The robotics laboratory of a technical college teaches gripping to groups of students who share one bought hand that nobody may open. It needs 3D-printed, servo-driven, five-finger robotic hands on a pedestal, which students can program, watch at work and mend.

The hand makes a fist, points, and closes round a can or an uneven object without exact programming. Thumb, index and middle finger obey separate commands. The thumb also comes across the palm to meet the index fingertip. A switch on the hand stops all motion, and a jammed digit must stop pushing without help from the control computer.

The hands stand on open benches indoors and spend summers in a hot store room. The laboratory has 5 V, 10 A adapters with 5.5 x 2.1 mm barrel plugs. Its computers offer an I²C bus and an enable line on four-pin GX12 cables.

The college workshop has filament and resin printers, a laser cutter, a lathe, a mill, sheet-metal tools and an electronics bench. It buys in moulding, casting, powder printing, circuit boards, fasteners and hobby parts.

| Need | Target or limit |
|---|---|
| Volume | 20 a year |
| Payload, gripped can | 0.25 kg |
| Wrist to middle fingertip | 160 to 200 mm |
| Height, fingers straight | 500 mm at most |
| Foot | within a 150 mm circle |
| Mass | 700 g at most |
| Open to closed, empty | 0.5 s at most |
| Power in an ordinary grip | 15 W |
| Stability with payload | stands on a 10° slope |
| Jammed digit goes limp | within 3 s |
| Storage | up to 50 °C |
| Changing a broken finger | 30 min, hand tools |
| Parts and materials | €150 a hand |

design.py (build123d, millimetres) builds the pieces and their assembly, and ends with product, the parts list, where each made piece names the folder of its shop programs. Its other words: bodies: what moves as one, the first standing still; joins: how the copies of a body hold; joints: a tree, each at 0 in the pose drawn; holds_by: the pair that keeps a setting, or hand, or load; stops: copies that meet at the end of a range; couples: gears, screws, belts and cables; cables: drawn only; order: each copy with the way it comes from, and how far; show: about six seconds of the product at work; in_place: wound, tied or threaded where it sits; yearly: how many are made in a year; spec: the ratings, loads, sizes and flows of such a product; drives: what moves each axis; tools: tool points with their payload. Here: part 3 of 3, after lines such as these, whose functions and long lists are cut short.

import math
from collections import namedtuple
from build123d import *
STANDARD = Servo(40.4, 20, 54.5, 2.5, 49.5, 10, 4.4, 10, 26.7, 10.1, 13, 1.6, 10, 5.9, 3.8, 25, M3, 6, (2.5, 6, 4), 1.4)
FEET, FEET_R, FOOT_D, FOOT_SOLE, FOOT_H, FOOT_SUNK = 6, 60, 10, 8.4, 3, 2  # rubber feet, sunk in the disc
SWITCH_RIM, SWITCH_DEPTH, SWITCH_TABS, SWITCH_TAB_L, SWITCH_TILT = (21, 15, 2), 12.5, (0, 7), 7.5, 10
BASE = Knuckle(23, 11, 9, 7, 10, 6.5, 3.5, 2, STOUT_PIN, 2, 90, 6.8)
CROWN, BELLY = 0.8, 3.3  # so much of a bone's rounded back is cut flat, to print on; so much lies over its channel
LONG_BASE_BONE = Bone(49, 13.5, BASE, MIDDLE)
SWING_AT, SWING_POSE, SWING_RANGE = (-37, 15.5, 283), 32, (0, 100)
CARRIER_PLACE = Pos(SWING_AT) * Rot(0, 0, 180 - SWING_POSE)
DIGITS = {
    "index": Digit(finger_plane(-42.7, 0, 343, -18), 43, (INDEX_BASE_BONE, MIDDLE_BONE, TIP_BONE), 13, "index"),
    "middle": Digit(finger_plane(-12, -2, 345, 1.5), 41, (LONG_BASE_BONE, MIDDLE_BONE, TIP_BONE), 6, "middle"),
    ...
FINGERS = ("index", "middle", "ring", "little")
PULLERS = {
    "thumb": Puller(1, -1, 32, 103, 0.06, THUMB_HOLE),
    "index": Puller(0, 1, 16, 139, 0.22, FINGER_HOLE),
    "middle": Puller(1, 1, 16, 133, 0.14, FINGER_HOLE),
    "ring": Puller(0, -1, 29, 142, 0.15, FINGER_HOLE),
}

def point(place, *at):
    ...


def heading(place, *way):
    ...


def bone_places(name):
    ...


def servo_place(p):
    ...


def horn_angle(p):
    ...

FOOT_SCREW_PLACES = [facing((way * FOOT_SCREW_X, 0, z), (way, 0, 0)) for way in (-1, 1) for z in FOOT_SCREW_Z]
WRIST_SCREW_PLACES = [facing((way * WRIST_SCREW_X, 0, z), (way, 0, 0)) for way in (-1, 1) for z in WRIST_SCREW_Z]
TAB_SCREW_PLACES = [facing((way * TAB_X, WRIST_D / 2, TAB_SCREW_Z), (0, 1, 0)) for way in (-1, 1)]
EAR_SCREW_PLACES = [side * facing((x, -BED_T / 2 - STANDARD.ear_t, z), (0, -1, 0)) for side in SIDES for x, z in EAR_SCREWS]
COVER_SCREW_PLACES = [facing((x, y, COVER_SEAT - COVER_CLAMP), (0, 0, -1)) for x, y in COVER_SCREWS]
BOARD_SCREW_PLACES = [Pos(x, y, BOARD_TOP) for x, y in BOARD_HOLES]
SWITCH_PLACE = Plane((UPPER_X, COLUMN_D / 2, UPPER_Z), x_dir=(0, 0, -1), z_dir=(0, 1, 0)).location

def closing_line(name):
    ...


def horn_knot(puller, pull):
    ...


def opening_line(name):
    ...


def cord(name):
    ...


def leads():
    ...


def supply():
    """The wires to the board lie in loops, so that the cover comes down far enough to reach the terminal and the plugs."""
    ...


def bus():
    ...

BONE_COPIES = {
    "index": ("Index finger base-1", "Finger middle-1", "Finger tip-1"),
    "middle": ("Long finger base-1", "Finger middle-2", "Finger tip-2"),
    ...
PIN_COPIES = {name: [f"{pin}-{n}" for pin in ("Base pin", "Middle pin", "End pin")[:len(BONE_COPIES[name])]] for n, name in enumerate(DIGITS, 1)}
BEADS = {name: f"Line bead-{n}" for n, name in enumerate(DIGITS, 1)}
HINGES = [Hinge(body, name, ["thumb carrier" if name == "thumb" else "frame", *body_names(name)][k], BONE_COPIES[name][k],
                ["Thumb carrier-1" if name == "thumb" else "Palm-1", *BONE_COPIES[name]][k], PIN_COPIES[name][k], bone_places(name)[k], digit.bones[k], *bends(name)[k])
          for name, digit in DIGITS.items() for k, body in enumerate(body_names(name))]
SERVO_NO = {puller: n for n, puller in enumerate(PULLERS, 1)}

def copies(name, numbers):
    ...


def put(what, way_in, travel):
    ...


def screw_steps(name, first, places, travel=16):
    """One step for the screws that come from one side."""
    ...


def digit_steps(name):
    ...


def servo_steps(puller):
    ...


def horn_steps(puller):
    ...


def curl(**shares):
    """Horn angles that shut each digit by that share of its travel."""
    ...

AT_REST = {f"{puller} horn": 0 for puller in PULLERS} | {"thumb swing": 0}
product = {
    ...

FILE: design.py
    "bodies": {
        "frame": ["Pedestal-1"],
        **{f"{puller} horn": [f"Servo output-{n}", f"Servo horn-{n}", f"Horn screw-{n}"] + ["Sharing ring-1", "Ring lashing-1"] * (puller == "ring") for puller, n in SERVO_NO.items()},
        "thumb carrier": ["Thumb carrier-1", "Micro servo case-1", *copies("Micro servo screw", (1, 2)), "Lead clamp-1", *copies("Clamp screw", (1, 2)), "Guide screw-1", "Swing pin-1"],
        **{h.name: [h.copy, h.pin] for h in HINGES},
        **{f"{name} tip": [BONE_COPIES[name][-1], PIN_COPIES[name][-1], BEADS[name]] for name in DIGITS},
        "rocker": ["Power switch rocker-1"],
    },
    "joins": [
        *[[copy, "Pedestal-1", "glue"] for copy in copies("Rubber foot", range(1, FEET + 1))],  # they are self-adhesive
        # A horn is a push fit on its spline, which carries the torque; its screw keeps it on
        *[[f"Servo horn-{n}", f"Servo output-{n}", "press"] for n in SERVO_NO.values()],
        ["Micro servo horn-1", "Micro servo output-1", "press"],
        *[["Ring lashing-1", copy, "tie"] for copy in (f"Servo horn-{SERVO_NO['ring']}", "Sharing ring-1")],
        *[[copy, "Servo board-1", "solder"] for copy in copies("Header pin", range(1, 16)) + ["Terminal block-1", "Bus header-1"]],
        # The plugs hold by their spring contacts, and pull off by hand
        *[[f"Servo plug-{(n + 2) // 3}", f"Header pin-{n}", "press"] for n in range(1, 16)],
        ["Bus plug-1", "Bus header-1", "press"],
        ["Power switch housing-1", "Pedestal-1", "snap"],
        ["Rubber band-1", "Pedestal-1", "tie"],  # a closed band that holds by its stretch
    ],
    "joints": [
        *[{"name": f"{puller} horn", "type": "hinge", "on": "frame", "moves": f"{puller} horn", "at": list(point(servo_place(p), 0, 0, STANDARD.up)),
           "axis": list(heading(servo_place(p), 0, 0, 1)), "range": [p.open - horn_angle(p), p.shut - horn_angle(p)]} for puller, p in PULLERS.items()],
        {"name": "thumb swing", "type": "hinge", "on": "frame", "moves": "thumb carrier", "at": list(SWING_AT), "axis": [0, 0, -1], "range": [end - SWING_POSE for end in SWING_RANGE]},
        *[{"name": h.name, "type": "hinge", "on": h.on, "moves": h.name, "at": list(h.place.position), "axis": list(heading(h.place, 0, -1, 0)),
           "range": [h.low - h.pose, h.high - h.pose]} for h in HINGES],
        {"name": "power switch", "type": "hinge", "on": "frame", "moves": "rocker", "at": list(point(SWITCH_PLACE, 0, 0, 1)), "axis": list(heading(SWITCH_PLACE, 0, 1, 0)),
         "range": [0, 2 * SWITCH_TILT], "holds_by": ["Power switch rocker-1", "Power switch housing-1"]},
    ],
    "stops": [{"joint": h.name, "at": end - h.pose, "between": [h.copy, h.parent]} for h in HINGES for end in (h.low, h.high)],
    # A horn takes in 30 to 31.5 mm of closing line (17.5 for the thumb), which shuts its digit, and has 3 mm to spare for knots that settle.
    # Its other arm pays out the opening line. That is tied to an elastic cord, stretched to 1.8 times its length (2.5 N), which runs along the digit's back to a knot in its tip,
    #   pulls it open and keeps both lines taut. The pay-out makes up for the bend, so that no cord passes 1.9 times its length
    # At the rated torque a horn pulls with 15 N. Less the eyes' friction and the cord, an evenly curled index or middle finger presses with 0.9 N at its tip,
    #   ring and little finger with 0.4 N each, and the thumb with 1.5 N. In a pinch the index finger gives 0.5 N, which holds some 30 g; the payload is held in a wrap.
    # A free digit bends at its base first and at its end last, so it wraps what it meets. With the thumb swung to 85 degrees and bent 65 to 70 at its base,
    #   its pad meets that of the index finger, bent 90 at its base. The even ratios are the means over a whole stroke
    "couples": [{"follows": h.name, "drive": f"{puller} horn", "ratio": (h.high - h.low) / (p.shut - p.open), "cable": True}
                for puller, p in PULLERS.items() for h in HINGES if DIGITS[h.digit].puller == puller],
    "drives": [  # peak is the stall torque at 5 V, and rated a third of it
        *[{"joint": f"{puller} horn", "by": [f"Servo case-{n}", f"Servo output-{n}"], "rated": 0.27, "peak": 0.83, "speed": 300, "brake": False} for puller, n in SERVO_NO.items()],
        {"joint": "thumb swing", "by": ["Micro servo output-1", "Micro servo case-1"], "rated": 0.1, "peak": 0.3, "speed": 375, "brake": False},
    ],
    # The payload is a can of 250 g in a power grasp. It lies in the middle of the fingers' base bones, and is all put on one of them
    "tools": [{"on": "Long finger base-1", "at": list(point(bone_places("middle")[0], LONG_BASE_BONE.long / 2, 0, BASE.arm + BELLY - 1)), "payload_kg": 0.25}],

    # Supply: an outside adapter gives 5 V, 10 A at the barrel socket. Its plus runs through the rocker switch (10 A), which stops all drives,
    #   to the board's terminal, an 8 A fuse and a cut-off against reversed poles and more than 6 V; its minus runs straight to the terminal. Both wires are 0.75 mm2.
    # Servo rail, 5 V, 8 A at most with all five stalled: headers 1 to 5, 3 A each, wires 0.33 mm2 (0.2 for the micro servo).
    #   1 ring and little finger (1.7 A), 2 thumb (1.7 A), 3 thumb swing (1.2 A), 4 index finger (1.7 A), 5 middle finger (1.7 A).
    #   Each header has its own 25 milliohm shunt, and a resettable fuse against a short that holds 1.5 A, twice what a grasp draws.
    #   Each servo has its motor bridge and potentiometer inside; its pulse comes from the board's PCA9685 on the orange wire. There are no brakes.
    #   The host reads each servo's current from the board's two INA3221, and eases each digit so that it stays under 0.75 A (the swing under 0.5 A).
    #   It sets their limits before it enables the pulses. From then on, a mean of 1 A over a second (0.7 A for the swing; a warm stall draws 1.4 and 1 A)
    #   latches the pulses off without the host, and the servos go limp.
    # Logic rail, 5 V, 10 mA: filtered from the servo rail. The host's ground, SDA, SCL and output enable come in at the GX12 socket.
    # A servo's lead is sold 250 to 300 mm long: all but the thumb's are lengthened by a splice in the hank
    "cables": [
        *[closing_line(name) for name in DIGITS],
        *[opening_line(name) for name in DIGITS],
        *[cord(name) for name in DIGITS],
        *leads(), *supply(), *bus(),
        *[horn_knot(puller, pull) for puller in PULLERS for pull in (1, -1) if pull < 0 or puller != "ring"],
    ],
    "order": [
        {"put": ["Pedestal-1"]},
        put(copies("Rubber foot", range(1, FEET + 1)), (0, 0, -1), 5),
        put("Power socket-1", (0, 1, 0), 24),
        {"put": ["Panel nut-1"], "path": [[0, -17, 0], [0, 0, -45]]},
        {"put": ["Bus socket-1"], "path": [[0, -23, 0], [0, 0, -62]]},
        put("Panel nut-2", (0, 1, 0), 12),
        put(["Power switch housing-1", "Power switch rocker-1"], (0, 1, 0), 25),
        put("Servo bed-1", (0, 0, 1), 25),
        *screw_steps("Frame screw", 1, FOOT_SCREW_PLACES),
        *[servo_steps(puller) for puller in PULLERS],
        *screw_steps("Servo screw", 1, EAR_SCREW_PLACES, 30),
        {"group": "hand", "steps": [
            {"put": ["Palm-1"]},
            *[step for name in FINGERS for step in digit_steps(name)],
            {"group": "thumb root", "steps": [
                {"put": ["Thumb carrier-1"]},
                put(["Micro servo case-1", "Micro servo output-1"], heading(CARRIER_PLACE, 0, -1, 0), 20),
                put(copies("Micro servo screw", (1, 2)), (0, 0, 1), 20),
                put("Lead clamp-1", heading(CARRIER_PLACE, 0, -1, 0), 10),
                put(copies("Clamp screw", (1, 2)), heading(CARRIER_PLACE, 0, -1, 0), 12),
                put("Guide screw-1", heading(CARRIER_PLACE, 0, 1, 0), 18),
                *digit_steps("thumb"),
            ]},
            put("@thumb root", (0, 1, 0), 32),
            put("Thrust washer-1", (0, 1, 0), 25),
            put("Swing pin-1", (0, 0, -1), 28),
            {"put": ["Micro servo horn-1"], "path": [[0, 0, 5.5], [0, 20, 0]]},
            put("Micro horn screw-1", (0, 0, 1), 8),
            put("Wrist frame-1", (0, 0, -1), 15),
            *screw_steps("Frame screw", 9, TAB_SCREW_PLACES),
        ]},
        put("@hand", (0, 0, 1), 22),
        *screw_steps("Frame screw", 5, WRIST_SCREW_PLACES),
        {"group": "foot", "steps": [
            {"put": ["Bottom cover-1"]},
            {"group": "board", "steps": [
                {"put": ["Servo board-1"]},
                *[put([f"Header bar-{n}", *copies("Header pin", range(3 * n - 2, 3 * n + 1))], (0, 0, 1), 10) for n in range(1, 6)],
                put(["Terminal block-1", "Bus header-1"], (0, 0, 1), 10),
            ]},
            put("@board", (0, 0, 1), 10),
            *screw_steps("Board screw", 1, BOARD_SCREW_PLACES),
            put(copies("Servo plug", range(1, 6)) + ["Bus plug-1"], (0, 0, 1), 12),
        ]},
        put("@foot", (0, 0, -1), 30),
        *screw_steps("Cover screw", 1, COVER_SCREW_PLACES),
        # The horns go on with the servos driven to their open ends. The cords are in the digits by then; the lines are threaded with their beads and tied taut
        *[step for puller in PULLERS for step in horn_steps(puller)],
        put("Sharing ring-1", heading(servo_place(PULLERS["ring"]), 0, 0, 1), 10),
        {"put": ["Ring lashing-1"], "in_place": "tied"},
        *[put(BEADS[name], heading(bone_places(name)[-1], 0, 0, 1), 10) for name in DIGITS],
        {"put": ["Rubber band-1"], "in_place": "wound"},  # it is stretched over the foot's disc
    ],
    "show": [
        {"move": curl(**dict.fromkeys(PULLERS, 0.01)) | {"thumb swing": 2 - SWING_POSE}, "seconds": 0.7},
        {"move": curl(index=0.95, middle=0.95, ring=0.95, thumb=0.9), "seconds": 1.2},
        {"move": curl(index=0.01), "seconds": 0.9},
        {"move": curl(middle=0.2, ring=0.1, thumb=0.1) | {"thumb swing": 84 - SWING_POSE}, "seconds": 1.1},
        {"move": curl(index=0.65, thumb=0.78), "seconds": 1.1},
        {"move": AT_REST, "seconds": 1},
    ],
    "spec": {"grams": 600, "volts": 5, "watts": 15},
}
